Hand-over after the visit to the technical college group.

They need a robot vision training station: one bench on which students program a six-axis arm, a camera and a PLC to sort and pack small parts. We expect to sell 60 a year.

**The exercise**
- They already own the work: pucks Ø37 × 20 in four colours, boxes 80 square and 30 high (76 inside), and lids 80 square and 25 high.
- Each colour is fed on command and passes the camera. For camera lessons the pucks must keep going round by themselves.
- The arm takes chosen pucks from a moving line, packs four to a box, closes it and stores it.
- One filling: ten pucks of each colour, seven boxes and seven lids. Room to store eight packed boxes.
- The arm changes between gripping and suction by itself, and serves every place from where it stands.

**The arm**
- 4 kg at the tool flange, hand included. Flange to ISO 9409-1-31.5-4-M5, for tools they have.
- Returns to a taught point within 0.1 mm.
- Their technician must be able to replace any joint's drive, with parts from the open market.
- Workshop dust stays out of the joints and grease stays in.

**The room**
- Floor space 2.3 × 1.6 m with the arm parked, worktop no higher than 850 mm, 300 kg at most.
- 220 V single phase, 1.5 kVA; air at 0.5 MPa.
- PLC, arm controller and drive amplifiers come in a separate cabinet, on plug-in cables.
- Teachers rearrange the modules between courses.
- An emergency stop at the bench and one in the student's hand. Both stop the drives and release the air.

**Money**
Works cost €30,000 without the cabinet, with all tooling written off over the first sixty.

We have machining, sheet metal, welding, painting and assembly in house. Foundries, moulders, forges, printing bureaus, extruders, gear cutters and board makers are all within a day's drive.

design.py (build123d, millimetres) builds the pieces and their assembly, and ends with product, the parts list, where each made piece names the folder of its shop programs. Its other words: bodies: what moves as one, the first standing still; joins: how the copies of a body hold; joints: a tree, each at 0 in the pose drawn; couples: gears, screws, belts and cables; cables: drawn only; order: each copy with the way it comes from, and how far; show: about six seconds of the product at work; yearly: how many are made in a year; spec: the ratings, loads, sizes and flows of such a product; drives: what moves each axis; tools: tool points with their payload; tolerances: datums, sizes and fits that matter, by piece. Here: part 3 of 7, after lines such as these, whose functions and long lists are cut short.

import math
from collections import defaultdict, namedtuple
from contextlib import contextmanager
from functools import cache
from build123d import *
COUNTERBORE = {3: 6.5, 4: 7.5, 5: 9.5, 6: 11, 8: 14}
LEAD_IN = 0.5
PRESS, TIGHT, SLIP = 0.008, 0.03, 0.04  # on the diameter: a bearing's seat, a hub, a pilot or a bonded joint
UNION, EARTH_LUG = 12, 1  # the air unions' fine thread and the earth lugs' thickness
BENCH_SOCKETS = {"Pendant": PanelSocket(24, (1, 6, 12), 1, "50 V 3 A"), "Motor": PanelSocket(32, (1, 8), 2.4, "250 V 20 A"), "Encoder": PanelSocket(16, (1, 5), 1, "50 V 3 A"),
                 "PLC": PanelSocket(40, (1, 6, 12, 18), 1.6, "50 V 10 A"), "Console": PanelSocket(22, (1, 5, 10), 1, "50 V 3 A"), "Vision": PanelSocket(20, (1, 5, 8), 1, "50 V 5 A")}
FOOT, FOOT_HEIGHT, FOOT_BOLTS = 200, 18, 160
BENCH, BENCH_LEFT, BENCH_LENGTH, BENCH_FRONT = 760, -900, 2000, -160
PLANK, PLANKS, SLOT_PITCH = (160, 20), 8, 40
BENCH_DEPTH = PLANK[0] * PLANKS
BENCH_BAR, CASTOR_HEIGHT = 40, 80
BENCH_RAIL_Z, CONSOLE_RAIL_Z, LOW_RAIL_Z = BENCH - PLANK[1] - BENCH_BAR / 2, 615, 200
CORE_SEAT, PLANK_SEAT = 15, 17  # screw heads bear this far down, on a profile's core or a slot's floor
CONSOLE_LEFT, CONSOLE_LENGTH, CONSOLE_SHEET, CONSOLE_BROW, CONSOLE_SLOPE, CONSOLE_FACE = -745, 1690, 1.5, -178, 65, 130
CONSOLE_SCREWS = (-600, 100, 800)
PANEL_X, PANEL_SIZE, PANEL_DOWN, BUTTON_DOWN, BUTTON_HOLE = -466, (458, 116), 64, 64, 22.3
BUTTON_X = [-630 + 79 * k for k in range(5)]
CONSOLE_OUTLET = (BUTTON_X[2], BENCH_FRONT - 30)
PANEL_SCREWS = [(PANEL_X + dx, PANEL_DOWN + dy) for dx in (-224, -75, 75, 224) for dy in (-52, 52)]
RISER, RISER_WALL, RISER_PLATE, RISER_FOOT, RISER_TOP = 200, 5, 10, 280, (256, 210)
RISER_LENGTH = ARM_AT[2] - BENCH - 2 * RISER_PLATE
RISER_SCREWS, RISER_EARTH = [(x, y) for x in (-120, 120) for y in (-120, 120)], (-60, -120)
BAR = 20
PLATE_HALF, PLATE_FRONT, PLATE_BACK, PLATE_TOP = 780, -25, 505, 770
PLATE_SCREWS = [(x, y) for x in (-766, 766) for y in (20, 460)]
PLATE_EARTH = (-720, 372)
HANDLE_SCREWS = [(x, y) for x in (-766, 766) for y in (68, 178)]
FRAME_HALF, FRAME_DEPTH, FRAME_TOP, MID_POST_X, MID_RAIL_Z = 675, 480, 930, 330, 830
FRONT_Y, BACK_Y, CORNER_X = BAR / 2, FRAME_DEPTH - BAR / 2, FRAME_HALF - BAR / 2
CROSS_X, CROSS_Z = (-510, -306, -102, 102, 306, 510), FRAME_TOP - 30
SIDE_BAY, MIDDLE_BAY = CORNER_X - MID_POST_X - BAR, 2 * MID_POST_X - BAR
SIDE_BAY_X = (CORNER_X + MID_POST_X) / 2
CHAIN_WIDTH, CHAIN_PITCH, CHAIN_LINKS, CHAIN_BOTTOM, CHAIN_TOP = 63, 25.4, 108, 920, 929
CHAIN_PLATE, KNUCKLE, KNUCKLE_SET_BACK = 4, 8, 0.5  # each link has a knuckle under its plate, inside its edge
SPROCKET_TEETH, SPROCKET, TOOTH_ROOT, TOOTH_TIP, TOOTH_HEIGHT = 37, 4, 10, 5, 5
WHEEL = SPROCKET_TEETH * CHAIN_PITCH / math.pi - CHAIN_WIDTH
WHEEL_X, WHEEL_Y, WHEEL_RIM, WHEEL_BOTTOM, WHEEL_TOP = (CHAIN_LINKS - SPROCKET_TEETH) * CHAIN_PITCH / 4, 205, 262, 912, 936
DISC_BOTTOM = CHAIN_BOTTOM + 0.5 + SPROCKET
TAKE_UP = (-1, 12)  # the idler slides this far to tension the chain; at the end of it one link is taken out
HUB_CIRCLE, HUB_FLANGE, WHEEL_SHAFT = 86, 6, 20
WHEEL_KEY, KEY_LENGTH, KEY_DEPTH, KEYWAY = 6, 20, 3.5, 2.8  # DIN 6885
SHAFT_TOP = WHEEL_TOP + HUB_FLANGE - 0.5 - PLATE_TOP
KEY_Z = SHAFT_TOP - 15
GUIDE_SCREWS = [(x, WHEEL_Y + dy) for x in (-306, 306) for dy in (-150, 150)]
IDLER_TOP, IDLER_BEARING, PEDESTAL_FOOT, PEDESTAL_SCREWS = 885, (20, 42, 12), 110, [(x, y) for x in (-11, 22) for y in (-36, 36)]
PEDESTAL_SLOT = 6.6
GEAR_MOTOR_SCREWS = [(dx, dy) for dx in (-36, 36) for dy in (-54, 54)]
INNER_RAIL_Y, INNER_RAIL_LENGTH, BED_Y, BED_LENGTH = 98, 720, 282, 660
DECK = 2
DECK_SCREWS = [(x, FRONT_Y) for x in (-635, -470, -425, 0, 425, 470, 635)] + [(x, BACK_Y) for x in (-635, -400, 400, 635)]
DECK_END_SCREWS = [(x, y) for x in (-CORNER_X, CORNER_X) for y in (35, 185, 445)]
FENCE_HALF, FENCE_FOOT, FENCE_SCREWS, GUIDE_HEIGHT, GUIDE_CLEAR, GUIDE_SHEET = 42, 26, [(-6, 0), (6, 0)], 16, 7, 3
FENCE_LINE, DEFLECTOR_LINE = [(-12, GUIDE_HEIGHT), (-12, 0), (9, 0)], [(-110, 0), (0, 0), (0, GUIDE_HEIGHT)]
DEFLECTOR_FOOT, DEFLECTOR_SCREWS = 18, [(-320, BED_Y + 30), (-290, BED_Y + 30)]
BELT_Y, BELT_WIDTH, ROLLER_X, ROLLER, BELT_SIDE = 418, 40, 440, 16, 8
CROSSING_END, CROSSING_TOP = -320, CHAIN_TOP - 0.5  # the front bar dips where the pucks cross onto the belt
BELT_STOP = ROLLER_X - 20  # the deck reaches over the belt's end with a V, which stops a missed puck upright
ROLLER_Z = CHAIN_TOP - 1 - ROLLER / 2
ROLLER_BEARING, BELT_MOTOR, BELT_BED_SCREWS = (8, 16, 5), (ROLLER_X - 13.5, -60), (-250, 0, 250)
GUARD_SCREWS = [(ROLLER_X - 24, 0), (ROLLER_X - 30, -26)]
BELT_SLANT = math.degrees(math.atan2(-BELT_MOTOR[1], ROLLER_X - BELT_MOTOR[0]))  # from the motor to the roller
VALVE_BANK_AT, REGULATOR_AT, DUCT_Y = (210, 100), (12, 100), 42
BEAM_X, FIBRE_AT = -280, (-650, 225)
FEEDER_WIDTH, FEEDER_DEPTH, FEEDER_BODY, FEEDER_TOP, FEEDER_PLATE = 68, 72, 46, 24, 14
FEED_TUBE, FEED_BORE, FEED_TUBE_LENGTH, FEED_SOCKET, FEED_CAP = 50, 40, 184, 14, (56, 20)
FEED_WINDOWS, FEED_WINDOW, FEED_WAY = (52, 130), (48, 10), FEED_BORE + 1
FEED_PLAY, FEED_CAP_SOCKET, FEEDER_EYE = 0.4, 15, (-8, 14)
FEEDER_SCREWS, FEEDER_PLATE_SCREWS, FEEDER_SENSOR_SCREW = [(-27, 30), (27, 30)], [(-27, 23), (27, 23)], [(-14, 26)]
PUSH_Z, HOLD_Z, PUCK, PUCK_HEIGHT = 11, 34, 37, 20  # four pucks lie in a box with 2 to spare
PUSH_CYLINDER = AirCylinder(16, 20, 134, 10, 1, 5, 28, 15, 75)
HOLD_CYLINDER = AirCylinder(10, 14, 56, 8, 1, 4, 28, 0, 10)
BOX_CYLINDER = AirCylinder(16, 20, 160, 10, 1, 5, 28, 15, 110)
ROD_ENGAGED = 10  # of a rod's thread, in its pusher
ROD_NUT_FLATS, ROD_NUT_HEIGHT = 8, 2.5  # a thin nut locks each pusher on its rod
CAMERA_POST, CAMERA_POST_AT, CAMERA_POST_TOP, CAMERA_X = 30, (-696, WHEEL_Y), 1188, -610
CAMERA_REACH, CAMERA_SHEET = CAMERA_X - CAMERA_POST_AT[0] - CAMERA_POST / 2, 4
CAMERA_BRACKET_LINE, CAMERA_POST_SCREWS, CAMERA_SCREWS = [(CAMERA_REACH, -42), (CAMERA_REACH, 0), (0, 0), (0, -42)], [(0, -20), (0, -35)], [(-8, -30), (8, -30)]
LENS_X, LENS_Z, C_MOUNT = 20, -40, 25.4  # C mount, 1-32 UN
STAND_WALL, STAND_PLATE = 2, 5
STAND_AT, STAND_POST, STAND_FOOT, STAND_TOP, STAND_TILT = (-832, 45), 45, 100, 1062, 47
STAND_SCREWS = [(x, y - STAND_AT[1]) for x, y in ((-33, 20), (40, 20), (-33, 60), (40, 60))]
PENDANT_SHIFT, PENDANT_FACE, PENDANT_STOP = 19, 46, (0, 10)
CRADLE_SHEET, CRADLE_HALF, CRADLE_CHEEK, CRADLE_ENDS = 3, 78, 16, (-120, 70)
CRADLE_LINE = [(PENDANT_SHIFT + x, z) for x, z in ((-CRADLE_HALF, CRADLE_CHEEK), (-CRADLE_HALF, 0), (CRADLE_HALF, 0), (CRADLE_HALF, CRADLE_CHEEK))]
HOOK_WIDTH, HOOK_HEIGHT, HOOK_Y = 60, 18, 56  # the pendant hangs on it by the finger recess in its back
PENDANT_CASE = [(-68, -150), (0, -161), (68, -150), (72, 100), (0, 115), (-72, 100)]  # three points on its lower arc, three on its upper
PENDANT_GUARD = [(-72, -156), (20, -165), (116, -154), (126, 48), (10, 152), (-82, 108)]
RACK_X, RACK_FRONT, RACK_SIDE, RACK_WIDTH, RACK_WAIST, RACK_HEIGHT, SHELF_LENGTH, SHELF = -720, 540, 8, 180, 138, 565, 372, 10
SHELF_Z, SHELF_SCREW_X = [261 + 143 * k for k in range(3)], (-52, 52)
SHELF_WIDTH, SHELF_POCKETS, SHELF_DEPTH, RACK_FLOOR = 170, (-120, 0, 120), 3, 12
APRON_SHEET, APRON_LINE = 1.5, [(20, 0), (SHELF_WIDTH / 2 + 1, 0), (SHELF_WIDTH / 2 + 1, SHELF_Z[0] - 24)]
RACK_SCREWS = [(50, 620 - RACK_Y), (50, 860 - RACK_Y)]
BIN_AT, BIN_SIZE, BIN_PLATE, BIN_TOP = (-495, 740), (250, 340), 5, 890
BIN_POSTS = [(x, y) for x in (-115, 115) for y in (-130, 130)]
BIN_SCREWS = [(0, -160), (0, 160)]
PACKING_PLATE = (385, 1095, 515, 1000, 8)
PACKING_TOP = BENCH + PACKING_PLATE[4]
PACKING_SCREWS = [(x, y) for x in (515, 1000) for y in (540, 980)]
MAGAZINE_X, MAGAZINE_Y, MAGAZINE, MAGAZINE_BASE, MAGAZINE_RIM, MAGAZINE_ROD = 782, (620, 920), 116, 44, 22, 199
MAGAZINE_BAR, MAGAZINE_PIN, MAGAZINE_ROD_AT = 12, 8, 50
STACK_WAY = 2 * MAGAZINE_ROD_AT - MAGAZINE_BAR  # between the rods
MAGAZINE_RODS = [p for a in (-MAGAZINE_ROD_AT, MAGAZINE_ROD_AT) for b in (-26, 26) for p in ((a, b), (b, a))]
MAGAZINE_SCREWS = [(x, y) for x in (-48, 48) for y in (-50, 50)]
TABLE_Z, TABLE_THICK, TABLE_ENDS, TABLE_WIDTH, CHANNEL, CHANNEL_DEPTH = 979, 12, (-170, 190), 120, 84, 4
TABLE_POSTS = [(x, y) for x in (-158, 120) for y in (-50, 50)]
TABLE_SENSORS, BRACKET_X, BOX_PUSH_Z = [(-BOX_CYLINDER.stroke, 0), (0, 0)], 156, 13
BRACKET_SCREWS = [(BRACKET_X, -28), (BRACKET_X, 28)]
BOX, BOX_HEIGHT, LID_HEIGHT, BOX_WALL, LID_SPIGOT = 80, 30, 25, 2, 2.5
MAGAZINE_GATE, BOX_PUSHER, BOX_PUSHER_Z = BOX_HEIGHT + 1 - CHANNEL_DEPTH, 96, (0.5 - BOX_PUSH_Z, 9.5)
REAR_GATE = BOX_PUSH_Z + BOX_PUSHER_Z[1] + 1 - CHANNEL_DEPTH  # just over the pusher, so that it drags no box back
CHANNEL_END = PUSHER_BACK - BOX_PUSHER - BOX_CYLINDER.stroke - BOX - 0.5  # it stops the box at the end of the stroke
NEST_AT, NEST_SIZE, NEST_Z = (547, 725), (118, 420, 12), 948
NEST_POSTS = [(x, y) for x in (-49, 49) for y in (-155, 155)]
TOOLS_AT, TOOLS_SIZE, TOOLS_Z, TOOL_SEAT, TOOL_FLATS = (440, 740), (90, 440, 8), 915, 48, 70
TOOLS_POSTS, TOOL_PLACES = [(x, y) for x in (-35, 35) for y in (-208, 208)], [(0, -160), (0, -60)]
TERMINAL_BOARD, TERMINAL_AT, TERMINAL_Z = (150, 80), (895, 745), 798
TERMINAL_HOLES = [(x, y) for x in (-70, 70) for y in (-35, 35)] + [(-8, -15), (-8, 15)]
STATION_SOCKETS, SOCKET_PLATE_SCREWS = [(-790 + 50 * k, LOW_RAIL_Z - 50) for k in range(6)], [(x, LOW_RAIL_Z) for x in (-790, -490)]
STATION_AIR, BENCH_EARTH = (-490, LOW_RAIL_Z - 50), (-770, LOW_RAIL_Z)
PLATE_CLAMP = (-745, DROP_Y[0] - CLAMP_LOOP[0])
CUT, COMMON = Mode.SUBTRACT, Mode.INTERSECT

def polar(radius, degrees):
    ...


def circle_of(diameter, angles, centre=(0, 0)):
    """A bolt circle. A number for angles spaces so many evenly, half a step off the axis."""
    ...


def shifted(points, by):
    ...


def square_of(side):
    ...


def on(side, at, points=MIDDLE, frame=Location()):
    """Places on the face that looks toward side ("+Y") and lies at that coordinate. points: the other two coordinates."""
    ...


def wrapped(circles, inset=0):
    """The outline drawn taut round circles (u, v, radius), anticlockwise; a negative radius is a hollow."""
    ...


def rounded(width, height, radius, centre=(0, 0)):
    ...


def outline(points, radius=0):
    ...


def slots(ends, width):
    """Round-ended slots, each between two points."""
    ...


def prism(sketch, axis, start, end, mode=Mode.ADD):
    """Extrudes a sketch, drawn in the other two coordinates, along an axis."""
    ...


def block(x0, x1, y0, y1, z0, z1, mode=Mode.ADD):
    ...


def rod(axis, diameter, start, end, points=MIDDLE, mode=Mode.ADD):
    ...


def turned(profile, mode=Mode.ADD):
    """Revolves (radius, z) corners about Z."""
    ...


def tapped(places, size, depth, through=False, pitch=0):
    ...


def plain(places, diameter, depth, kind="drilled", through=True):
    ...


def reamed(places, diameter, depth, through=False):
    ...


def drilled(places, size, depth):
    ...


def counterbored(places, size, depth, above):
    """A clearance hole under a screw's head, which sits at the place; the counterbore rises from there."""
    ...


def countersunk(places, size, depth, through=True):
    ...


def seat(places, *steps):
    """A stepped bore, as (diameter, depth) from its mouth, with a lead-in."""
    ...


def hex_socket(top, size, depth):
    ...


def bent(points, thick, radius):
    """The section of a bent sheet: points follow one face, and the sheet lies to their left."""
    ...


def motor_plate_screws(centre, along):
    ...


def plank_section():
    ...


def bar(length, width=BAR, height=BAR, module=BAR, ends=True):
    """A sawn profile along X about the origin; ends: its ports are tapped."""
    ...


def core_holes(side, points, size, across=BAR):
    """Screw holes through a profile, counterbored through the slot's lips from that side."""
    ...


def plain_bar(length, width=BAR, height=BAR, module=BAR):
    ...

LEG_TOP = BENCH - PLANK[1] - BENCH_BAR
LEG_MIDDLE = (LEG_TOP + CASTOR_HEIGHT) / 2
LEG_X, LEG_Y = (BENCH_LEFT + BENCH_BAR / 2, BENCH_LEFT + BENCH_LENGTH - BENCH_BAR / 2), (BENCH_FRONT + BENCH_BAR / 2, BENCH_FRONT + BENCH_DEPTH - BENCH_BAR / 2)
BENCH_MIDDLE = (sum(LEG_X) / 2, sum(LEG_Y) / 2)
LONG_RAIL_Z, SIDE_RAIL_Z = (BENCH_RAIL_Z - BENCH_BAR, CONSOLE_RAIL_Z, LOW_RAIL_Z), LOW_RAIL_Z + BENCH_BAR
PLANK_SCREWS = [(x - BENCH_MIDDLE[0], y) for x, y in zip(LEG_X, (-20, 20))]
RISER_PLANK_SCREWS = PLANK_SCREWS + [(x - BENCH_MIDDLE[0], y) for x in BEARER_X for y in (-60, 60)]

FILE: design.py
def make_bench_leg():
    with BuildPart() as part:
        bar(LEG_TOP - CASTOR_HEIGHT, BENCH_BAR, BENCH_BAR, BENCH_BAR)
        counterbored(on("+Z", BENCH_BAR / 2 - CORE_SEAT, [(z - LEG_MIDDLE, 0) for z in LONG_RAIL_Z]), 8, BENCH_BAR - CORE_SEAT, CORE_SEAT)
        drilled(on("+Y", BENCH_BAR / 2, [(SIDE_RAIL_Z - LEG_MIDDLE, 0)]), 8, BENCH_BAR)
    return part.part


def make_riser_leg():
    return plain_bar(LEG_TOP - CASTOR_HEIGHT, BENCH_BAR, BENCH_BAR, BENCH_BAR)


def make_bench_rail():
    return plain_bar(BENCH_LENGTH - 2 * BENCH_BAR, BENCH_BAR, BENCH_BAR, BENCH_BAR)


def make_bench_tie():
    return plain_bar(BENCH_DEPTH - 2 * BENCH_BAR, BENCH_BAR, BENCH_BAR, BENCH_BAR)


def make_bench_bearer():
    with BuildPart() as part:
        bar(BENCH_DEPTH, BENCH_BAR, BENCH_BAR, BENCH_BAR, ends=False)
        counterbored(on("+Z", BENCH_BAR / 2 - CORE_SEAT, [(y - BENCH_MIDDLE[1], 0) for y in LEG_Y]), 8, BENCH_BAR - CORE_SEAT, CORE_SEAT)
    return part.part


def plank(screws):
    with BuildPart() as part:
        prism(plank_section(), "X", -BENCH_LENGTH / 2, BENCH_LENGTH / 2)
        plain(on("+Z", PLANK[1] / 2, screws), COUNTERBORE[6], 4)  # lets the head through the slot's lips
        drilled(on("+Z", PLANK[1] / 2, screws), 6, PLANK[1])
    return part.part


def make_bench_plank():
    return plank(PLANK_SCREWS)


def make_riser_plank():
    return plank(RISER_PLANK_SCREWS)


def make_castor():
    """A levelling castor with its foot down; z = 0 is the floor."""
    with BuildPart() as part:
        rod("Z", 44, 0, 10)
        rod("Z", 12, 10, 56)
        rod("Z", 40, 34, 44)
        prism(rounded(96, 44, 12, (26, 0)), "Z", 56, CASTOR_HEIGHT)
        for side in (-1, 1):
            block(34, 64, side * 14, side * 18, 18, 56)
        rod("Y", 50, -14, 14, [(50, 28)])
        rod("Z", 8, CASTOR_HEIGHT, CASTOR_HEIGHT + 16)
    return part.part


CONSOLE_CHIN = shifted([polar(CONSOLE_FACE, 180 + CONSOLE_SLOPE)], (CONSOLE_BROW, BENCH))[0]
CONSOLE_LINE = [*shifted([polar(2, 180 + CONSOLE_SLOPE)], CONSOLE_CHIN), (CONSOLE_BROW, BENCH), (BENCH_FRONT + 10, BENCH)]
CONSOLE_FLOOR_LINE = [(BENCH_FRONT, CONSOLE_RAIL_Z - 15), (BENCH_FRONT, CONSOLE_CHIN[1]), CONSOLE_CHIN]


def console_frame():
    """The console's sloping face: x to the right, y down the slope from the brow, z into it."""
    down = polar(1, 180 + CONSOLE_SLOPE)
    return Plane((0, CONSOLE_BROW, BENCH), (1, 0, 0), Vector(1, 0, 0).cross(Vector(0, *down))).location


def make_console():
    with BuildPart() as part:
        prism(bent(CONSOLE_LINE, CONSOLE_SHEET, CONSOLE_SHEET), "X", CONSOLE_LEFT, CONSOLE_LEFT + CONSOLE_LENGTH)
        extrude(console_frame() * rounded(400, 60, 5, (BUTTON_X[2], BUTTON_DOWN)), -CONSOLE_SHEET, mode=CUT)
        plain(on("-Z", -CONSOLE_SHEET, PANEL_SCREWS, console_frame()), 2.3, CONSOLE_SHEET)
    return part.part


def make_console_floor():
    with BuildPart() as part:
        prism(bent(CONSOLE_FLOOR_LINE, CONSOLE_SHEET, CONSOLE_SHEET), "X", CONSOLE_LEFT, CONSOLE_LEFT + CONSOLE_LENGTH)
        drilled(on("-Y", BENCH_FRONT - CONSOLE_SHEET, [(x, CONSOLE_RAIL_Z) for x in CONSOLE_SCREWS]), 6, CONSOLE_SHEET)
        rod("Z", 20, CONSOLE_CHIN[1] + 1, CONSOLE_CHIN[1] - 3, [CONSOLE_OUTLET], CUT)
    return part.part


def make_console_end():
    with BuildPart() as part:
        prism(outline([(BENCH_FRONT - 2, BENCH), (CONSOLE_BROW, BENCH), CONSOLE_CHIN, (BENCH_FRONT - 2, CONSOLE_CHIN[1])], 2), "X", 0, CONSOLE_SHEET)
    return part.part


def make_button_plate():
    with BuildPart() as part:
        prism(rounded(*PANEL_SIZE, 3, (PANEL_X, PANEL_DOWN)), "Z", 0, -2)
        rod("Z", BUTTON_HOLE, 0, -2, [(x, BUTTON_DOWN) for x in BUTTON_X], CUT)
        drilled(on("+Z", 0, PANEL_SCREWS), 3, 2)
    return part.part


def make_tapping_screw():
    with BuildPart() as screw:
        turned([(0, -9.5), (0.5, -9.5), (1.45, -7.5), (1.45, 0), (2.8, 0), (2.8, 1.4), (1.8, 2.4), (0, 2.4)])
        hex_socket(2.4, 2, 1.2)
    return screw.part


def make_button_body():
    """A 22 mm panel device with its bezel and contact block; z = 0 is the face of a 2 mm panel."""
    with BuildPart() as part:
        turned([(0, -24), (11, -24), (11, 0), (14.5, 0), (14.5, 8), (13.5, 10), (12, 10), (12, 3), (0, 3)])
        block(-7, 7, -7, 7, -30, -24)
    return part.part


def make_button_cap():
    with BuildPart() as part:
        rod("Z", 23.6, 3, 11)
        fillet(part.faces().sort_by(Axis.Z)[-1].edges(), 2)
    return part.part


def make_mushroom_cap():
    with BuildPart() as part:
        turned([(0, 3), (11.8, 3), (11.8, 14), (20, 16), (20, 22), (17, 26), (10, 28), (0, 28.5)])
    return part.part


def make_riser_tube():
    with BuildPart() as part:
        prism(rounded(RISER, RISER, 2 * RISER_WALL), "Z", 0, RISER_LENGTH)
        prism(rounded(RISER - 2 * RISER_WALL, RISER - 2 * RISER_WALL, RISER_WALL), "Z", 0, RISER_LENGTH, CUT)
    return part.part


def make_riser_foot():
    with BuildPart() as part:
        prism(rounded(RISER_FOOT, RISER_FOOT, 8), "Z", 0, RISER_PLATE)
        rod("Z", 120, 0, RISER_PLATE, mode=CUT)
        drilled(on("+Z", RISER_PLATE, RISER_SCREWS), 6, RISER_PLATE)
        tapped(on("+Z", RISER_PLATE, [RISER_EARTH]), 6, RISER_PLATE, through=True)
    return part.part


def make_riser_top():
    with BuildPart() as part:
        prism(rounded(*RISER_TOP, 3), "Z", 0, RISER_PLATE)
        tapped(on("+Z", RISER_PLATE, square_of(FOOT_BOLTS)), 8, RISER_PLATE, through=True)
    return part.part


# ================================================================ oval conveyor
CORNERS = [(x, y) for x in (-CORNER_X, CORNER_X) for y in (FRONT_Y, BACK_Y)]
MID_POSTS = [(x, y) for x in (-MID_POST_X, MID_POST_X) for y in (FRONT_Y, BACK_Y)]
SILL_SCREWS = [(x, FRONT_Y) for x in (-SIDE_BAY_X, SIDE_BAY_X)]
VALVE_BANK_SCREWS, REGULATOR_SCREWS = shifted([(-82, 0), (82, 0)], VALVE_BANK_AT), shifted([(-38, 0), (38, 0)], REGULATOR_AT)
DUCT_SCREWS = [(x, DUCT_Y) for x in (-280, 280)]
CORNER_POST, MID_POST = FRAME_TOP - PLATE_TOP, FRAME_TOP - 2 * BAR - PLATE_TOP
CHAIN_RADIUS = WHEEL / 2 + CHAIN_WIDTH
BELT_SIDE_Y = [BELT_Y + side * (BELT_WIDTH / 2 + 1 + BELT_SIDE / 2) for side in (-1, 1)]


def oval(radius, longer=0):
    return slots([((-WHEEL_X, WHEEL_Y), (WHEEL_X + longer, WHEEL_Y))], 2 * radius)


def link_place(pitches):
    """On the chain's centre line, so many pitches anticlockwise from its right end: x runs along the chain, and y toward its inner edge."""
    radius, bend = (WHEEL + CHAIN_WIDTH) / 2, SPROCKET_TEETH / 4
    half, rest = divmod(pitches + bend, CHAIN_LINKS / 2)
    turn, straight = min(rest, 2 * bend) * 360 / SPROCKET_TEETH, max(rest - 2 * bend, 0) * CHAIN_PITCH
    return Pos(0, WHEEL_Y) * Rot(0, 0, 180 * half) * Pos(WHEEL_X, 0) * Rot(0, 0, turn) * Pos(straight, -radius)

def make_conveyor_plate():
    top = PLATE_TOP - BENCH
    with BuildPart() as part:
        prism(rounded(2 * PLATE_HALF, PLATE_BACK - PLATE_FRONT, 12, (0, (PLATE_FRONT + PLATE_BACK) / 2)), "Z", 0, top)
        drilled(on("+Z", top, PLATE_SCREWS), 6, top)
        countersunk(on("-Z", 0, CORNERS + MID_POSTS), 5, top)
        countersunk(on("-Z", 0, [CAMERA_POST_AT]), 8, top)
        tapped(on("+Z", top, HANDLE_SCREWS + [PLATE_EARTH, PLATE_CLAMP] + shifted(GEAR_MOTOR_SCREWS, (-WHEEL_X, WHEEL_Y)) + shifted(PEDESTAL_SCREWS, (WHEEL_X, WHEEL_Y))), 6, top, through=True)
        tapped(on("+Z", top, SILL_SCREWS), 5, top, through=True)
        tapped(on("+Z", top, VALVE_BANK_SCREWS + REGULATOR_SCREWS + DUCT_SCREWS), 4, top, through=True)
    return part.part


def make_corner_post():
    with BuildPart() as part:
        bar(CORNER_POST)
        core_holes("+Z", [(CORNER_POST / 2 - drop, 0) for drop in (10, 30)], 5)
    return part.part


def make_middle_post():
    return plain_bar(MID_POST)


def make_top_rail():
    """Its outer face is -Y; it is the same end for end."""
    with BuildPart() as part:
        bar(2 * CORNER_X - BAR, BAR, 2 * BAR, ends=False)
        core_holes("-Y", [(x, -10) for x in CROSS_X], 5)
        core_holes("+Z", [(x, 0) for x in (-MID_POST_X, MID_POST_X)], 5, 2 * BAR)
    return part.part


def make_end_rail():
    return plain_bar(FRAME_DEPTH - 2 * BAR, BAR, 2 * BAR)


def make_cross_rail():
    return plain_bar(FRAME_DEPTH - 2 * BAR)


def make_side_rail():
    with BuildPart() as part:
        bar(SIDE_BAY, ends=False)
        drilled(on("+Z", BAR / 2), 5, BAR)
    return part.part


def make_middle_rail():
    with BuildPart() as part:
        bar(MIDDLE_BAY, ends=False)
    return part.part


def make_inner_rail():
    with BuildPart() as part:
        bar(INNER_RAIL_LENGTH, ends=False)
        core_holes("+Z", [(x, 0) for x in CROSS_X[2:4]], 4)
    return part.part


def make_feeder_bed():
    with BuildPart() as part:
        bar(BED_LENGTH, 4 * BAR, BAR, ends=False)
        core_holes("+Z", [(x, -30) for x in CROSS_X[1::3]], 4)
    return part.part


def make_chain_guide():
    thick = CHAIN_BOTTOM - CROSS_Z - BAR / 2
    with BuildPart() as part:
        prism(oval(CHAIN_RADIUS, TAKE_UP[1]), "Z", 0, thick)
        prism(oval(WHEEL / 2 + 2), "Z", 0, thick, CUT)
        countersunk(on("+Z", thick, GUIDE_SCREWS), 4, thick)
    return part.part


@cache
def make_chain():
    """A side-flexing chain of interlocking plates, closed round both wheels. The sprockets' teeth reach under the plates, between the knuckles."""
    fingers = [(6 * (k % 2) - 3, (k - 2) * 14.5) for k in range(5)]
    joint = outline([(u + 1.3, v) for u, v in fingers] + [(u - 1.3, v) for u, v in fingers[::-1]])
    knuckles = [tuple((link_place(k + 0.5) * Pos(0, (CHAIN_WIDTH - KNUCKLE) / 2 - KNUCKLE_SET_BACK)).position)[:2] for k in range(CHAIN_LINKS)]
    under = CHAIN_TOP - CHAIN_PLATE
    with BuildPart() as part:
        prism(oval(CHAIN_RADIUS), "Z", CHAIN_BOTTOM, CHAIN_TOP)
        prism(oval(WHEEL / 2), "Z", CHAIN_BOTTOM, CHAIN_TOP, CUT)
        prism(oval(WHEEL / 2 + TOOTH_HEIGHT + 1), "Z", CHAIN_BOTTOM, under, CUT)
        rod("Z", KNUCKLE, CHAIN_BOTTOM, under, knuckles)
        prism(Sketch([link_place(k) * joint.face() for k in range(CHAIN_LINKS)]), "Z", under + 1, CHAIN_TOP, CUT)
    return part.part


def make_sprocket():
    """The hub's screws clamp the disc onto it. The chain's knuckles seat on its root circle."""
    root = WHEEL / 2 + KNUCKLE_SET_BACK - 0.02
    tooth = outline([(root - 1, -TOOTH_ROOT / 2), (WHEEL / 2 + TOOTH_HEIGHT, -TOOTH_TIP / 2), (WHEEL / 2 + TOOTH_HEIGHT, TOOTH_TIP / 2), (root - 1, TOOTH_ROOT / 2)], 1)
    with BuildPart() as part:
        with BuildSketch():
            Circle(root)
            with PolarLocations(0, SPROCKET_TEETH):
                add(tooth)
            Circle(20.1, mode=CUT)
        extrude(amount=SPROCKET)
        tapped(on("+Z", SPROCKET, circle_of(HUB_CIRCLE, 4)), 5, SPROCKET, through=True)
    return part.part


def make_chain_wheel():
    r, rim, high = WHEEL / 2, WHEEL_RIM / 2, WHEEL_TOP - DISC_BOTTOM
    with BuildPart() as part:
        turned([(20, 0), (r - LEAD_IN, 0), (r, LEAD_IN), (r, high - 5.5), (rim, high - 5.5), (rim, high - 2), (rim - 1, high - 1), (88, high - 1), (87, high), (20.5, high), (20, high - 0.5)])
        drilled(on("+Z", high, circle_of(HUB_CIRCLE, 4)), 5, high)
    return part.part


def make_wheel_hub():
    """z = 0 lies on the wheel. A key in the shaft drives it."""
    r, down = WHEEL_SHAFT / 2, WHEEL_BOTTOM - WHEEL_TOP
    with BuildPart() as part:
        turned([(r + LEAD_IN, down), (19.47, down), (19.97, down + LEAD_IN), (19.97, 0), (53, 0), (53, HUB_FLANGE - 1), (52, HUB_FLANGE), (r, HUB_FLANGE), (r, down + LEAD_IN)])
        countersunk(on("+Z", HUB_FLANGE, circle_of(HUB_CIRCLE, 4)), 5, HUB_FLANGE)
        block(0, r + KEYWAY, -WHEEL_KEY / 2, WHEEL_KEY / 2, down, HUB_FLANGE, CUT)
    return part.part


def make_wheel_cap():
    with BuildPart() as part:
        turned([(0, 0), (33, 0), (33, 7), (32, 8), (0, 8)])
        countersunk(on("+Z", 8), 6, 8)
    return part.part


def key_seat():
    return slots([((0, KEY_Z - (KEY_LENGTH - WHEEL_KEY) / 2), (0, KEY_Z + (KEY_LENGTH - WHEEL_KEY) / 2))], WHEEL_KEY)


def make_wheel_key():
    """In the frame of its shaft."""
    with BuildPart() as part:
        prism(key_seat(), "X", WHEEL_SHAFT / 2 - KEY_DEPTH, WHEEL_SHAFT / 2 - KEY_DEPTH + WHEEL_KEY)
    return part.part


def wheel_journal():
    """The top of a wheel's shaft; z = 0 is the conveyor plate."""
    prism(key_seat(), "X", WHEEL_SHAFT / 2 - KEY_DEPTH, WHEEL_SHAFT, CUT)
    tapped(on("+Z", SHAFT_TOP), 6, 12)


def make_idler_shaft():
    r, collar, wheel, top = WHEEL_SHAFT / 2, IDLER_TOP - PLATE_TOP, WHEEL_BOTTOM - PLATE_TOP, SHAFT_TOP
    with BuildPart() as part:
        turned([(0, 50), (r - LEAD_IN, 50), (r + PRESS / 2, 50 + LEAD_IN), (r + PRESS / 2, collar), (r + 3, collar), (r + 3, wheel), (r - 0.02, wheel), (r - 0.02, top - LEAD_IN), (r - LEAD_IN, top), (0, top)])
        wheel_journal()
    return part.part


def take_up_slots():
    return [[(x - travel, y) for travel in TAKE_UP] for x, y in PEDESTAL_SCREWS]


def make_idler_pedestal():
    top, seat_radius, width = IDLER_TOP - PLATE_TOP, (IDLER_BEARING[1] - PRESS) / 2, IDLER_BEARING[2]
    with BuildPart() as part:
        turned([(seat_radius + 1.5, 0), (PEDESTAL_FOOT / 2, 0), (PEDESTAL_FOOT / 2, 8), (28, 8), (28, top - 1), (27, top), (seat_radius + LEAD_IN, top), (seat_radius, top - LEAD_IN), (seat_radius, top - width),
                (seat_radius - 3, top - width), (seat_radius - 3, 52 + width), (seat_radius, 52 + width), (seat_radius, 51), (seat_radius + 1.5, 49)])
        for ends in take_up_slots():
            prism(slots([ends], PEDESTAL_SLOT), "Z", 0, 8, CUT)
    return part.part


def make_gear_motor():
    """A three-phase worm gear motor on its foot; z = 0 is the conveyor plate."""
    with BuildPart() as part:
        prism(rounded(92, 128, 8), "Z", 0, 8)
        prism(rounded(92, 88, 12), "Z", 8, 108)
        rod("Z", 56, 108, 116)
        rod("X", 60, 40, 70, [(-8, 70)])
        rod("X", 90, 70, 322, [(-8, 70)])
        fillet(part.faces().sort_by(Axis.X)[-1].edges(), 8)
        prism(rounded(140, 70, 12, (250, -8)), "Z", 95, 146)  # terminal box
        fillet(part.faces().sort_by(Axis.Z)[-1].edges(), 6)
        rod("Z", WHEEL_SHAFT + 0.1, 20, 116, mode=CUT)
        rod("Z", 70.4, 50, 76, mode=CUT)
        drilled(on("+Z", 8, GEAR_MOTOR_SCREWS), 6, 8)
    return part.part


def make_gear_motor_shaft():
    with BuildPart() as part:
        rod("Z", WHEEL_SHAFT - 0.04, 21, SHAFT_TOP)
        rod("Z", 70, 50.1, 75.9)
        rod("Z", WHEEL_SHAFT + 6, 118, WHEEL_BOTTOM - PLATE_TOP)
        wheel_journal()
    return part.part


def make_deck():
    with BuildPart() as part:
        prism(rounded(2 * FRAME_HALF, FRAME_DEPTH, 3, (0, FRAME_DEPTH / 2)), "Z", 0, DECK)
        with BuildPart(mode=CUT):
            prism(oval(CHAIN_RADIUS + 3), "Z", 0, DECK)
            stop = [(BELT_STOP - 24, 372), (BELT_STOP - 24, BELT_Y - 24), (BELT_STOP, BELT_Y), (BELT_STOP - 23, BELT_Y + 23)]
            prism(outline([(-ROLLER_X - 50, 372), *stop, (-ROLLER_X - 16, BELT_Y + 23)], 4), "Z", 0, DECK)
            prism(rounded(38, 18, 3, (ROLLER_X, BELT_Y + 34)), "Z", 0, DECK)
        drilled(on("+Z", DECK, DECK_SCREWS + DECK_END_SCREWS), 4, DECK)
        drilled(on("+Z", DECK, [(BEAM_X, BACK_Y), (-CORNER_X, FIBRE_AT[1])]), 4, DECK)
    return part.part


def make_fence():
    """Centres the pucks; its foot lies on z = 0 and the chain runs on its -Y side."""
    with BuildPart() as part:
        prism(bent(FENCE_LINE, GUIDE_SHEET, GUIDE_SHEET), "X", -FENCE_HALF, FENCE_HALF)
        for side in (-1, 1):
            block(side * FENCE_FOOT, side * FENCE_HALF, -14, 10, 0, GUIDE_CLEAR, CUT)
        fillet(part.edges().filter_by(Axis.Y).group_by(Axis.Z)[-1], 4)
        drilled(on("+Z", GUIDE_SHEET, FENCE_SCREWS), 4, GUIDE_SHEET)
    return part.part


DEFLECTOR_FRAME = Pos(-440, 330, FRAME_TOP) * Rot(0, 0, 33)


def deflector_holes():
    return [tuple((DEFLECTOR_FRAME.inverse() * Pos(x, y, FRAME_TOP)).position)[:2] for x, y in DEFLECTOR_SCREWS]


def make_deflector():
    """Its blade stands along X, across the chain, and turns the pucks onto the straight belt."""
    with BuildPart() as part:
        prism(bent(DEFLECTOR_LINE, GUIDE_SHEET, GUIDE_SHEET), "X", 0, 130)
        block(0, DEFLECTOR_FOOT, -110, 0, 0, GUIDE_CLEAR, CUT)
        prism(outline([(0, 1), (0, -7), (DEFLECTOR_FOOT, -7), (62, -50), (76, -86), (116, -110), (130, -102), (130, 1)]), "Z", 0, GUIDE_HEIGHT, COMMON)
        drilled(on("+Z", GUIDE_SHEET, deflector_holes()), 4, GUIDE_SHEET)
    return part.part


def make_handle():
    with BuildPart() as part:
        prism(outline([(-68, 0), (-42, 0), (-38, 30), (38, 30), (42, 0), (68, 0), (60, 42), (-60, 42)], 3), "X", -11, 11)
        counterbored(on("+Z", 8, [(0, -55), (0, 55)]), 6, 8, 40)
    return part.part


def make_duct():
    with BuildPart() as part:
        block(-315, 315, -15, 15, 0, 30)
        block(-315, 315, -13.5, 13.5, 2, 28.5, CUT)
        with Locations(*[(x, 0, 14) for x in range(-305, 306, 10)]):
            Box(4, 30, 12, mode=CUT)
        rod("Z", 10, 20, 30, [(x, 0) for x, _ in DUCT_SCREWS], CUT)
        drilled(on("+Z", 2, [(x, 0) for x, _ in DUCT_SCREWS]), 4, 2)
    return part.part


VALVE_X = [15 * k - 67.5 for k in range(10)]


def make_valve_bank():
    with BuildPart() as part:
        block(-88, 88, -12, 12, 0, 4)
        block(-76, 76, -22, 22, 0, 40)
        with Locations(*[(x, 0, 62) for x in VALVE_X]):
            Box(13, 56, 44)
        rod("Y", 8, 22, 30, [(x, z) for x in VALVE_X for z in (12, 28)])
        drilled(on("+Z", 4, shifted(VALVE_BANK_SCREWS, (-VALVE_BANK_AT[0], -VALVE_BANK_AT[1]))), 4, 4)
    return part.part


def make_regulator():
    with BuildPart() as part:
        block(-45, 45, -14, 14, 0, 4)
        rod("Z", 38, 4, 56)
        prism(rounded(60, 42, 4), "Z", 56, 88)
        rod("Z", 30, 88, 108)
        rod("Y", 28, -21, -32, [(0, 72)])
        block(-12, 12, 21, 45, 60, 84)  # the dump valve's coil
        drilled(on("+Z", 4, shifted(REGULATOR_SCREWS, (-REGULATOR_AT[0], -REGULATOR_AT[1]))), 4, 4)
    return part.part


def sensor_case():
    prism(rounded(20, 31, 2), "Z", 0, 11)
    counterbored(on("+Z", 7), 4, 7, 4)


def make_sensor():
    """A small photoelectric sensor that lies on z = 0 and looks along +X."""
    with BuildPart() as part:
        sensor_case()
        rod("X", 6, 9, 10.5, [(-8, 5.5)])
    return part.part


def make_feeder_sensor():
    """Its window is in the face that lies on the feeder, over the eye."""
    (screw_y, screw_z), (eye_y, eye_z) = FEEDER_SENSOR_SCREW[0], FEEDER_EYE
    with BuildPart() as part:
        sensor_case()
        rod("Z", 5, 0, 0.5, [(eye_y - screw_y, screw_z - eye_z)], CUT)
    return part.part


# ================================================================ straight belt
def belt_side(tab):
    """A side bar of the straight belt, about the rollers' axes; it is centred on y = 0."""
    low, high, face = CROSS_Z + BAR / 2 - ROLLER_Z, FRAME_TOP - ROLLER_Z, BELT_SIDE / 2
    with BuildPart() as part:
        block(-ROLLER_X - 14, ROLLER_X + 14, -face, face, low, high)
        if tab:
            prism(rounded(52, 96, 6, (BELT_MOTOR[0], BELT_MOTOR[1] + 10)), "Y", -face, face)
            rod("Y", 16, -face, face, [BELT_MOTOR], CUT)
            tapped(on("+Y", face, motor_plate_screws(BELT_MOTOR, BELT_SLANT)), 4, BELT_SIDE, through=True)
            tapped(on("+Y", face, GUARD_SCREWS), 3, BELT_SIDE, through=True)
        else:
            block(14 - ROLLER_X, CROSSING_END, -face, face, CROSSING_TOP - ROLLER_Z, high, CUT)
        reamed(on("+Y", face, [(-ROLLER_X, 0), (ROLLER_X, 0)]), ROLLER_BEARING[1] + SLIP / 2, BELT_SIDE, through=True)
        countersunk(on("+Y" if tab else "-Y", face if tab else -face, [(x, 0) for x in BELT_BED_SCREWS]), 4, BELT_SIDE)
        countersunk(on("+Z", high, [(x, 0) for x in CROSS_X[1::3]]), 3, high - low)
    return part.part


def make_front_belt_bar():
    return belt_side(False)


def make_rear_belt_bar():
    return belt_side(True)


def make_belt_guard():
    """It covers the toothed belt, and stands on y = 0."""
    pulleys = [(ROLLER_X, 0, 16), (*BELT_MOTOR, 16)]
    with BuildPart() as part:
        prism(wrapped(pulleys), "Y", 0, 12.5)
        prism(slots([(p, (p[0] + 12, p[1])) for p in GUARD_SCREWS], 9), "Y", 0, 4)
        prism(wrapped(pulleys, 2), "Y", 0, 10.8, CUT)
        drilled(on("+Y", 4, GUARD_SCREWS), 3, 4)
    return part.part


def make_belt_bed():
    half = BELT_WIDTH / 2 + 1
    with BuildPart() as part:
        block(12 - ROLLER_X, ROLLER_X - 12, -half, half, -5, 7)
        tapped(on("+Y", half, [(x, 0) for x in BELT_BED_SCREWS]) + on("-Y", -half, [(x, 0) for x in BELT_BED_SCREWS]), 4, 10)
    return part.part


def roller(stub):
    """The pulley is bonded to the stub, which the bearing slips over."""
    r, journal, half = ROLLER / 2, (ROLLER_BEARING[0] + PRESS) / 2, BELT_WIDTH / 2
    end, pin = half + 1 + ROLLER_BEARING[2] + 1, (ROLLER_BEARING[0] - SLIP / 2) / 2
    tip = [(journal, end - 0.3), (pin, end), (pin, end + stub - 0.3)] if stub else [(journal, end - 0.3)]
    with BuildPart() as part:
        turned([(0, -end), (journal - 0.3, -end), (journal, 0.3 - end), (journal, -half - 1), (journal + 1, -half - 1), (journal + 1, -half), (r, -half), (r, half),
                (journal + 1, half), (journal + 1, half + 1), (journal, half + 1), *tip, (journal - 0.3, end + stub), (0, end + stub)])
    return part.part


def make_idler_roller():
    return roller(0)


def make_drive_roller():
    return roller(12)


# ================================================================ feeders; z = 0 is the bed, under the tube
def make_cylinder_barrel(air):
    with BuildPart() as part:
        r = air.outer / 2
        turned([(air.rod / 2 + 0.03, 8), (air.nose / 2, 8), (air.nose / 2, 0), (r, 0), (r, -16), (r - 1, -16), (r - 1, 14 - air.length), (r, 14 - air.length), (r, -air.length),
                (0, -air.length), (0, -air.stroke - 22), (air.bore / 2, -air.stroke - 22), (air.bore / 2, -16), (air.rod / 2 + 0.03, -16)])
        ports = [(0, -9), (0, 7 - air.length)]
        rod("X", 9, r - 1.5, r + 12, ports)  # speed valves
        rod("X", 4, r + 12, r + 22, ports)
        rod("X", 7, r + 18, r + 21, ports)
    return part.part


def make_cylinder_rod(air):
    back = -air.stroke - 22
    with BuildPart() as part:
        rod("Z", air.bore - 0.06, back, back + 6)
        rod("Z", air.rod, back, air.tip)
    return part.part


def make_rod_nut():
    """ISO 4035."""
    bore, flat, corner = PUSH_CYLINDER.rod / 2, ROD_NUT_FLATS / 2, 0.6 * ROD_NUT_FLATS
    with BuildPart() as nut:
        with BuildSketch():
            RegularPolygon(flat, 6, major_radius=False)
        extrude(amount=ROD_NUT_HEIGHT)
        turned([(bore, 0), (flat, 0), (corner, LEAD_IN), (corner, ROD_NUT_HEIGHT - LEAD_IN), (flat, ROD_NUT_HEIGHT), (bore, ROD_NUT_HEIGHT)], COMMON)
    return nut.part


def make_feeder_body():
    half, deep = FEEDER_WIDTH / 2, FEEDER_DEPTH / 2
    with BuildPart() as part:
        block(-half, half, -deep, deep, 0, FEEDER_BODY)
        block(-FEED_WAY / 2, FEED_WAY / 2, -deep, deep, 0, PUCK_HEIGHT + 1, CUT)
        rod("Z", FEED_BORE, 0, FEEDER_BODY, mode=CUT)
        drilled(on("+Z", FEEDER_BODY, FEEDER_SCREWS), 4, FEEDER_BODY)
        tapped(on("-Y", -deep, FEEDER_PLATE_SCREWS), 4, 12)
        plain(on("-Y", -deep, [(0, HOLD_Z)]), 6.2, deep - FEED_BORE / 2 + 1)
        tapped(on("-X", -half, FEEDER_SENSOR_SCREW), 4, 7)
        plain(on("-X", -half, [FEEDER_EYE]), 5.2, half - FEED_BORE / 2)  # the sensor looks through here
    return part.part


def feeder_plan():
    return rounded(FEEDER_WIDTH, FEEDER_DEPTH, 1.5)


def make_feeder_top():
    with BuildPart() as part:
        prism(feeder_plan(), "Z", 0, FEEDER_TOP)
        seat(on("+Z", FEEDER_TOP), (FEED_TUBE + FEED_PLAY, FEED_SOCKET), (FEED_BORE, FEEDER_TOP))
        tapped(on("+Y", FEEDER_DEPTH / 2, [(0, FEEDER_TOP - FEED_SOCKET / 2)]), 4, (FEEDER_DEPTH - FEED_TUBE) / 2, through=True)
        counterbored(on("+Z", FEEDER_TOP - 5, FEEDER_SCREWS), 4, FEEDER_TOP, 5)
    return part.part


def feeder_front():
    return rounded(FEEDER_WIDTH, FEEDER_BODY, 1.5, (0, FEEDER_BODY / 2))


def make_feeder_plate():
    with BuildPart() as part:
        prism(feeder_front(), "Y", 0, -FEEDER_PLATE)
        for air, z in ((PUSH_CYLINDER, PUSH_Z), (HOLD_CYLINDER, HOLD_Z)):
            tapped(on("-Y", -FEEDER_PLATE, [(0, z)]), air.nose, FEEDER_PLATE, True, air.pitch)
        drilled(on("-Y", -FEEDER_PLATE, FEEDER_PLATE_SCREWS), 4, FEEDER_PLATE)
    return part.part


def make_puck_pusher():
    """Round, so that it passes under the next puck however the piston rod turns."""
    with BuildPart() as part:
        rod("Y", 16, 0, ROD_ENGAGED)
        tapped(on("-Y", 0), PUSH_CYLINDER.rod, ROD_ENGAGED, through=True)
    return part.part


def feed_windows():
    return slots([((0, z - FEED_WINDOW[0] / 2), (0, z + FEED_WINDOW[0] / 2)) for z in FEED_WINDOWS], FEED_WINDOW[1])


def make_feed_tube():
    with BuildPart() as part:
        rod("Z", FEED_TUBE, 0, FEED_TUBE_LENGTH)
        rod("Z", FEED_BORE, 0, FEED_TUBE_LENGTH, mode=CUT)
        for axis in "XY":
            prism(feed_windows(), axis, -FEED_TUBE, FEED_TUBE, CUT)
    return part.part


def make_tube_cap():
    r, high, socket = FEED_CAP[0] / 2, FEED_CAP[1], (FEED_TUBE + FEED_PLAY) / 2
    with BuildPart() as part:
        turned([(socket + LEAD_IN, 0), (r - LEAD_IN, 0), (r, LEAD_IN), (r, high - 1), (r - 1, high), (FEED_BORE / 2 + 2, high), (FEED_BORE / 2, high - 2),
                (FEED_BORE / 2, FEED_CAP_SOCKET), (socket, FEED_CAP_SOCKET), (socket, LEAD_IN)])
        tapped(on("+Y", r, [(0, FEED_CAP_SOCKET / 2)]), 3, r - FEED_TUBE / 2, through=True)
    return part.part


def make_puck():
    with BuildPart() as part:
        turned([(0, 0), (PUCK / 2 - 1, 0), (PUCK / 2, 1), (PUCK / 2, PUCK_HEIGHT - 1), (PUCK / 2 - 1, PUCK_HEIGHT), (0, PUCK_HEIGHT)])
    return part.part


# ================================================================ camera
def make_camera_post():
    return plain_bar(CAMERA_POST_TOP - PLATE_TOP, CAMERA_POST, CAMERA_POST, CAMERA_POST)


def make_post_cap():
    with BuildPart() as part:
        prism(rounded(CAMERA_POST + 2, CAMERA_POST + 2, 3), "Z", 0, 4)
        rod("Z", 8.08, -8, 0)  # the ribs of its peg catch in the post's thread
    return part.part


def make_camera_bracket():
    """It leaves the post at x = 0; z = 0 is its top."""
    with BuildPart() as part:
        prism(bent(CAMERA_BRACKET_LINE, CAMERA_SHEET, CAMERA_SHEET), "Y", -CAMERA_POST / 2, CAMERA_POST / 2)
        drilled(on("+X", CAMERA_SHEET, CAMERA_POST_SCREWS), 4, CAMERA_SHEET)
        drilled(on("+X", CAMERA_REACH, CAMERA_SCREWS), 3, CAMERA_SHEET)
    return part.part


def make_camera():
    """A C-mount camera that looks down, in the bracket's frame; x = 0 is its mounting face."""
    with BuildPart() as part:
        prism(rounded(2 * LENS_X, 34, 3, (LENS_X, 0)), "Z", -4, LENS_Z)
        prism(rounded(14, 10, 2, (14, 0)), "Z", -4, 30)
        rod("Z", 12, -4, 6, [(31, 0)])
        rod("Z", C_MOUNT, LENS_Z, LENS_Z + 5, [(LENS_X, 0)], CUT)
        tapped(on("-X", 0, CAMERA_SCREWS), 3, 5, through=True)
    return part.part


def make_lens():
    with BuildPart() as part:
        turned([(0, 4), (C_MOUNT / 2, 4), (C_MOUNT / 2, 0), (16, 0), (16, -8), (18, -8), (18, -18), (16.5, -18), (16.5, -22), (18, -22), (18, -42), (13, -42), (12, -38), (0, -37)])
    return part.part


def ring_light_screws(radius):
    return [Rot(0, 0, angle) * on("+X", radius, [(0, -6)])[0] for angle in (20, 140, 260)]


def make_ring_light():
    with BuildPart() as part:
        turned([(18.05, 0), (31, 0), (33, -2), (33, -12), (32, -13), (33, -14), (33, -30), (28, -30), (18.05, -20)])
        tapped(ring_light_screws(33), 3, 16, through=True)
    return part.part


# ================================================================ pendant and its stand
def holder_frame():
    """The sloping top of the pendant's post: y runs up the slope."""
    return Pos(*STAND_AT, STAND_TOP) * Rot(STAND_TILT, 0, 0)


def make_stand_foot():
    with BuildPart() as part:
        prism(rounded(STAND_FOOT, STAND_FOOT, 4), "Z", 0, STAND_PLATE)
        rod("Z", 20, 0, STAND_PLATE, mode=CUT)  # vents the welded post
        drilled(on("+Z", STAND_PLATE, STAND_SCREWS), 6, STAND_PLATE)
    return part.part


def make_stand_post():
    """z = 0 is the middle of its sloping top."""
    with BuildPart() as part:
        prism(rounded(STAND_POST, STAND_POST, 2 * STAND_WALL), "Z", BENCH + STAND_PLATE - STAND_TOP, STAND_POST)
        prism(rounded(STAND_POST - 2 * STAND_WALL, STAND_POST - 2 * STAND_WALL, STAND_WALL), "Z", -STAND_TOP, STAND_POST, CUT)
        split(bisect_by=Plane(Rot(STAND_TILT, 0, 0)), keep=Keep.BOTTOM)
    return part.part


def make_stand_holder():
    """A cradle with a cheek on each side of the pendant."""
    with BuildPart() as part:
        prism(bent(CRADLE_LINE, CRADLE_SHEET, CRADLE_SHEET), "Y", *CRADLE_ENDS)
    return part.part


def make_stand_hook():
    """In the pendant's frame."""
    with BuildPart() as part:
        prism(outline([(-HOOK_WIDTH / 2, 0), (HOOK_WIDTH / 2, 0), (HOOK_WIDTH / 2 - 4, HOOK_HEIGHT), (4 - HOOK_WIDTH / 2, HOOK_HEIGHT)]), "Y", HOOK_Y - CRADLE_SHEET, HOOK_Y)
        fillet(part.edges().filter_by(Axis.Y).group_by(Axis.Z)[-1], 5)
    return part.part


def arched(points):
    with BuildSketch() as sketch:
        with BuildLine():
            ThreePointArc(*points[:3])
            Line(points[2], points[3])
            ThreePointArc(*points[3:])
            Line(points[5], points[0])
        make_face()
        fillet(sketch.vertices(), 14)
    return sketch.sketch


def make_pendant():
    """The teach pendant's case, lying on z = 0."""
    with BuildPart() as part:
        extrude(arched(PENDANT_CASE), PENDANT_FACE)
        fillet(part.faces().sort_by(Axis.Z)[-1].edges(), 8)
        prism(rounded(116, 46, 3, (0, 60)), "Z", PENDANT_FACE - 2, PENDANT_FACE, CUT)
        prism(rounded(HOOK_WIDTH + 20, 30, 4, (0, HOOK_Y - 15)), "Z", 0, HOOK_HEIGHT + 2, CUT)
    return part.part


def make_pendant_guard():
    """The bumper round the case, with the side grip and the cable's sleeve."""
    with BuildPart() as part:
        prism(arched(PENDANT_GUARD), "Z", 14, 34)
        fillet(part.edges().filter_by(Plane.XY), 3)
        prism(arched(PENDANT_CASE), "Z", 0, PENDANT_FACE, CUT)
        prism(outline([(74, -142), (104, -144), (110, -38), (76, -34)], 6), "Z", 0, PENDANT_FACE, CUT)
        prism(outline([(77, -20), (111, -24), (113, 42), (79, 92)], 5), "Z", 0, PENDANT_FACE, CUT)
        rod("Y", 13, -162, -220, [(0, 24)])
        for y in range(-216, -170, 9):
            rod("Y", 20, y, y + 5, [(0, 24)])
    return part.part


def make_pendant_screen():
    with BuildPart() as part:
        prism(rounded(100, 33, 2, (0, 60)), "Z", PENDANT_FACE - 2, PENDANT_FACE - 1)
    return part.part


def make_pendant_keys():
    with BuildPart() as part:
        prism(rounded(98, 76, 5, (0, -50)), "Z", PENDANT_FACE, PENDANT_FACE + 0.5)
        with Locations((0, -49, PENDANT_FACE + 1)):
            with GridLocations(19, 12, 5, 6):
                Box(16, 9, 2)
        for side in (-1, 1):  # the servo and stop keys, and the function keys beside the emergency stop
            block(side * 23, side * 58, -14, 20, PENDANT_FACE, PENDANT_FACE + 0.5)
            with Locations(*[(side * x, y, PENDANT_FACE + 1) for x, y in ((32, 12), (49, 12), (47, -5))]):
                Box(13, 9, 2)
    return part.part


def make_pendant_collar():
    with BuildPart() as part:
        rod("Z", 42, PENDANT_FACE, PENDANT_FACE + 3, [PENDANT_STOP])
    return part.part


def make_pendant_stop():
    with BuildPart() as part:
        rod("Z", 20, PENDANT_FACE + 3, PENDANT_FACE + 10, [PENDANT_STOP])
        rod("Z", 30, PENDANT_FACE + 10, PENDANT_FACE + 22, [PENDANT_STOP])
        fillet(part.faces().sort_by(Axis.Z)[-1].edges(), 4)
    return part.part


def make_socket_plate():
    """It carries the sockets for the control cabinet and the air inlet, under the bench."""
    with BuildPart() as part:
        prism(rounded(350, 96, 6, (-640, LOW_RAIL_Z - 30)), "Y", 0, -3)
        rod("Y", UNION + 0.4, 0, -3, [STATION_AIR], CUT)
        for socket, at in zip(BENCH_SOCKETS.values(), STATION_SOCKETS):
            rod("Y", socket.shell + 0.4, 0, -3, [at], CUT)
        drilled(on("-Y", -3, SOCKET_PLATE_SCREWS), 6, 3)
    return part.part


# ================================================================ rack; z = 0 is the bench
def make_rack_side():
    crest, trough, step = RACK_WIDTH / 2, RACK_WAIST / 2, SHELF_Z[1] - SHELF_Z[0]
    waves = [wave for z in (SHELF_Z[0] - step, *SHELF_Z[:2]) for wave in ((crest - 40, z, 40), (trough + 70, z + step / 2, -70))]
    right = [(crest - 8, 8, 8), *waves, (crest - 16, RACK_HEIGHT - 16, 16)]
    with BuildPart() as part:
        prism(wrapped(right + [(-u, v, r) for u, v, r in right[::-1]]), "Y", 0, RACK_SIDE)
        countersunk(on("-Y", 0, [(x, z) for x in SHELF_SCREW_X for z in (RACK_FLOOR / 2, *SHELF_Z)]), 5, RACK_SIDE)
    return part.part


def shelf_blank(thick):
    block(-SHELF_WIDTH / 2, SHELF_WIDTH / 2, -SHELF_LENGTH / 2, SHELF_LENGTH / 2, -thick / 2, thick / 2)
    ends = [(x, 0) for x in SHELF_SCREW_X]
    tapped(on("+Y", SHELF_LENGTH / 2, ends) + on("-Y", -SHELF_LENGTH / 2, ends), 5, 14)


def shelf_pocket(y):
    return rounded(SHELF_WIDTH - 20, CHANNEL, 6, (0, y))


def make_rack_shelf():
    with BuildPart() as part:
        shelf_blank(SHELF)
        for y in SHELF_POCKETS:
            prism(shelf_pocket(y), "Z", SHELF / 2 - SHELF_DEPTH, SHELF / 2, CUT)
    return part.part


def make_rack_floor():
    with BuildPart() as part:
        shelf_blank(RACK_FLOOR)
        drilled(on("+Z", RACK_FLOOR / 2, RACK_SCREWS), 6, RACK_FLOOR)
    return part.part


def make_rack_apron():
    """The front of the scrap box under the lowest shelf."""
    with BuildPart() as part:
        prism(bent(APRON_LINE, APRON_SHEET, APRON_SHEET), "Y", 2 - SHELF_LENGTH / 2, SHELF_LENGTH / 2 - 2)
        drilled(on("+Z", APRON_SHEET, RACK_SCREWS), 6, APRON_SHEET)
    return part.part


def make_bin_plate():
    with BuildPart() as part:
        prism(rounded(BIN_SIZE[0], BIN_SIZE[1] + 10, 5), "Z", 0, BIN_PLATE)
        countersunk(on("-Z", 0, BIN_POSTS), 5, BIN_PLATE)
        drilled(on("+Z", BIN_PLATE, BIN_SCREWS), 6, BIN_PLATE)
    return part.part


def make_bin_post():
    return plain_bar(BIN_TOP - BAR - BENCH - BIN_PLATE)


def make_bin_side():
    with BuildPart() as part:
        bar(BIN_SIZE[1], ends=False)
        core_holes("+Z", [(y, 0) for _, y in BIN_POSTS[:2]], 5)
        core_holes("-Y", [(side * (BIN_SIZE[1] - BAR) / 2, 0) for side in (-1, 1)], 5)
    return part.part


def make_bin_end():
    return plain_bar(BIN_SIZE[0] - 2 * BAR)


def make_bin():
    with BuildPart() as part:
        prism(rounded(204, 294, 10), "Z", 0, 108)
        prism(rounded(200, 290, 8), "Z", 2, 108, CUT)
    return part.part

# ================================================================ magazines, nest and tool stand
def packing_posts():
    tables = [p for y in MAGAZINE_Y for p in shifted(TABLE_POSTS, (MAGAZINE_X, y))]
    return tables, shifted(NEST_POSTS, NEST_AT), shifted(TOOLS_POSTS, TOOLS_AT)


def make_packing_plate():
    x0, x1, y0, y1, thick = PACKING_PLATE
    with BuildPart() as part:
        prism(rounded(x1 - x0, y1 - y0, 10, ((x0 + x1) / 2, (y0 + y1) / 2)), "Z", 0, thick)
        countersunk(on("-Z", 0, sum(packing_posts(), [])), 5, thick)
        drilled(on("+Z", thick, PACKING_SCREWS), 6, thick)
        tapped(on("+Z", thick, shifted(TERMINAL_HOLES, TERMINAL_AT)), 3, thick, through=True)
    return part.part


def make_table_post():
    return plain_bar(TABLE_Z - TABLE_THICK - PACKING_TOP)


def make_nest_post():
    return plain_bar(NEST_Z - NEST_SIZE[2] - PACKING_TOP)


def make_tools_post():
    return plain_bar(TOOLS_Z - TOOLS_SIZE[2] - PACKING_TOP)


def table_channel():
    return rounded(400, CHANNEL, 6, (CHANNEL_END + 200, 0))


def make_magazine_table():
    """z = 0 is its top, under the magazine."""
    with BuildPart() as part:
        block(*TABLE_ENDS, -TABLE_WIDTH / 2, TABLE_WIDTH / 2, -TABLE_THICK, 0)
        prism(table_channel(), "Z", -CHANNEL_DEPTH, 0, CUT)
        counterbored(on("+Z", -5, TABLE_POSTS), 5, TABLE_THICK, 5)
        drilled(on("+Z", 0, MAGAZINE_SCREWS + BRACKET_SCREWS), 5, TABLE_THICK)
        tapped(on("+Z", -CHANNEL_DEPTH, TABLE_SENSORS), 12, TABLE_THICK - CHANNEL_DEPTH, True, 1)
    return part.part


def magazine_plan():
    return rounded(MAGAZINE, MAGAZINE, 2)


def magazine_opening():
    return rounded(BOX + 3, BOX + 3, 8)


def magazine_throat(z):
    """The base's opening at that height: as long as the way between the rods, and tapering across to centre the box over the channel."""
    share = max(z - MAGAZINE_GATE, 0) / (MAGAZINE_BASE - MAGAZINE_GATE)
    return rounded(STACK_WAY, BOX + 3 + share * (STACK_WAY - BOX - 2), 8)


def front_gate():
    return rounded(MAGAZINE + STACK_WAY / 2, CHANNEL, 8, (STACK_WAY / 4 - MAGAZINE / 2, 0))


def make_magazine_base():
    with BuildPart() as part:
        prism(magazine_plan(), "Z", 0, MAGAZINE_BASE)
        loft([Plane.XY.offset(z) * magazine_throat(z) for z in (MAGAZINE_GATE, MAGAZINE_BASE)], ruled=True, mode=CUT)
        prism(front_gate(), "Z", 0, MAGAZINE_GATE, CUT)
        block(0, MAGAZINE, -CHANNEL / 2, CHANNEL / 2, 0, REAR_GATE, CUT)
        reamed(on("+Z", MAGAZINE_BASE, MAGAZINE_RODS), MAGAZINE_PIN, 11)
        tapped(on("-Z", 0, MAGAZINE_SCREWS), 5, 11)
    return part.part


def make_magazine_rim():
    with BuildPart() as part:
        prism(magazine_plan(), "Z", 0, MAGAZINE_RIM)
        prism(magazine_opening(), "Z", 0, MAGAZINE_RIM, CUT)
        reamed(on("-Z", 0, MAGAZINE_RODS), MAGAZINE_PIN, 11)
    return part.part


def make_magazine_rod():
    pin, top = (MAGAZINE_PIN + 0.04) / 2, MAGAZINE_ROD
    with BuildPart() as part:
        turned([(0, -10), (pin - LEAD_IN, -10), (pin, LEAD_IN - 10), (pin, 0), (MAGAZINE_BAR / 2, 0), (MAGAZINE_BAR / 2, top), (pin, top), (pin, top + 10 - LEAD_IN), (pin - LEAD_IN, top + 10), (0, top + 10)])
    return part.part


def make_cylinder_bracket():
    """It stands in the table's channel; z = 0 is the channel's floor."""
    with BuildPart() as part:
        prism(rounded(CHANNEL - 4, 28, 1.5, (0, 14)), "X", -4, 4)
        tapped(on("+X", 4, [(0, BOX_PUSH_Z)]), BOX_CYLINDER.nose, 8, True, BOX_CYLINDER.pitch)
        tapped(on("-Z", 0, [(0, y) for _, y in BRACKET_SCREWS]), 5, 11)
    return part.part


def box_pusher_plan():
    return rounded(BOX_PUSHER, BOX, 3, (-BOX_PUSHER / 2, 0))


def make_box_pusher():
    with BuildPart() as part:
        prism(box_pusher_plan(), "Z", *BOX_PUSHER_Z)
        tapped(on("+X", 0), BOX_CYLINDER.rod, 14)
    return part.part


def side_notches(z):
    for axis in "XY":
        prism(rounded(24, 8, 2, (0, z)), axis, -BOX, BOX, CUT)
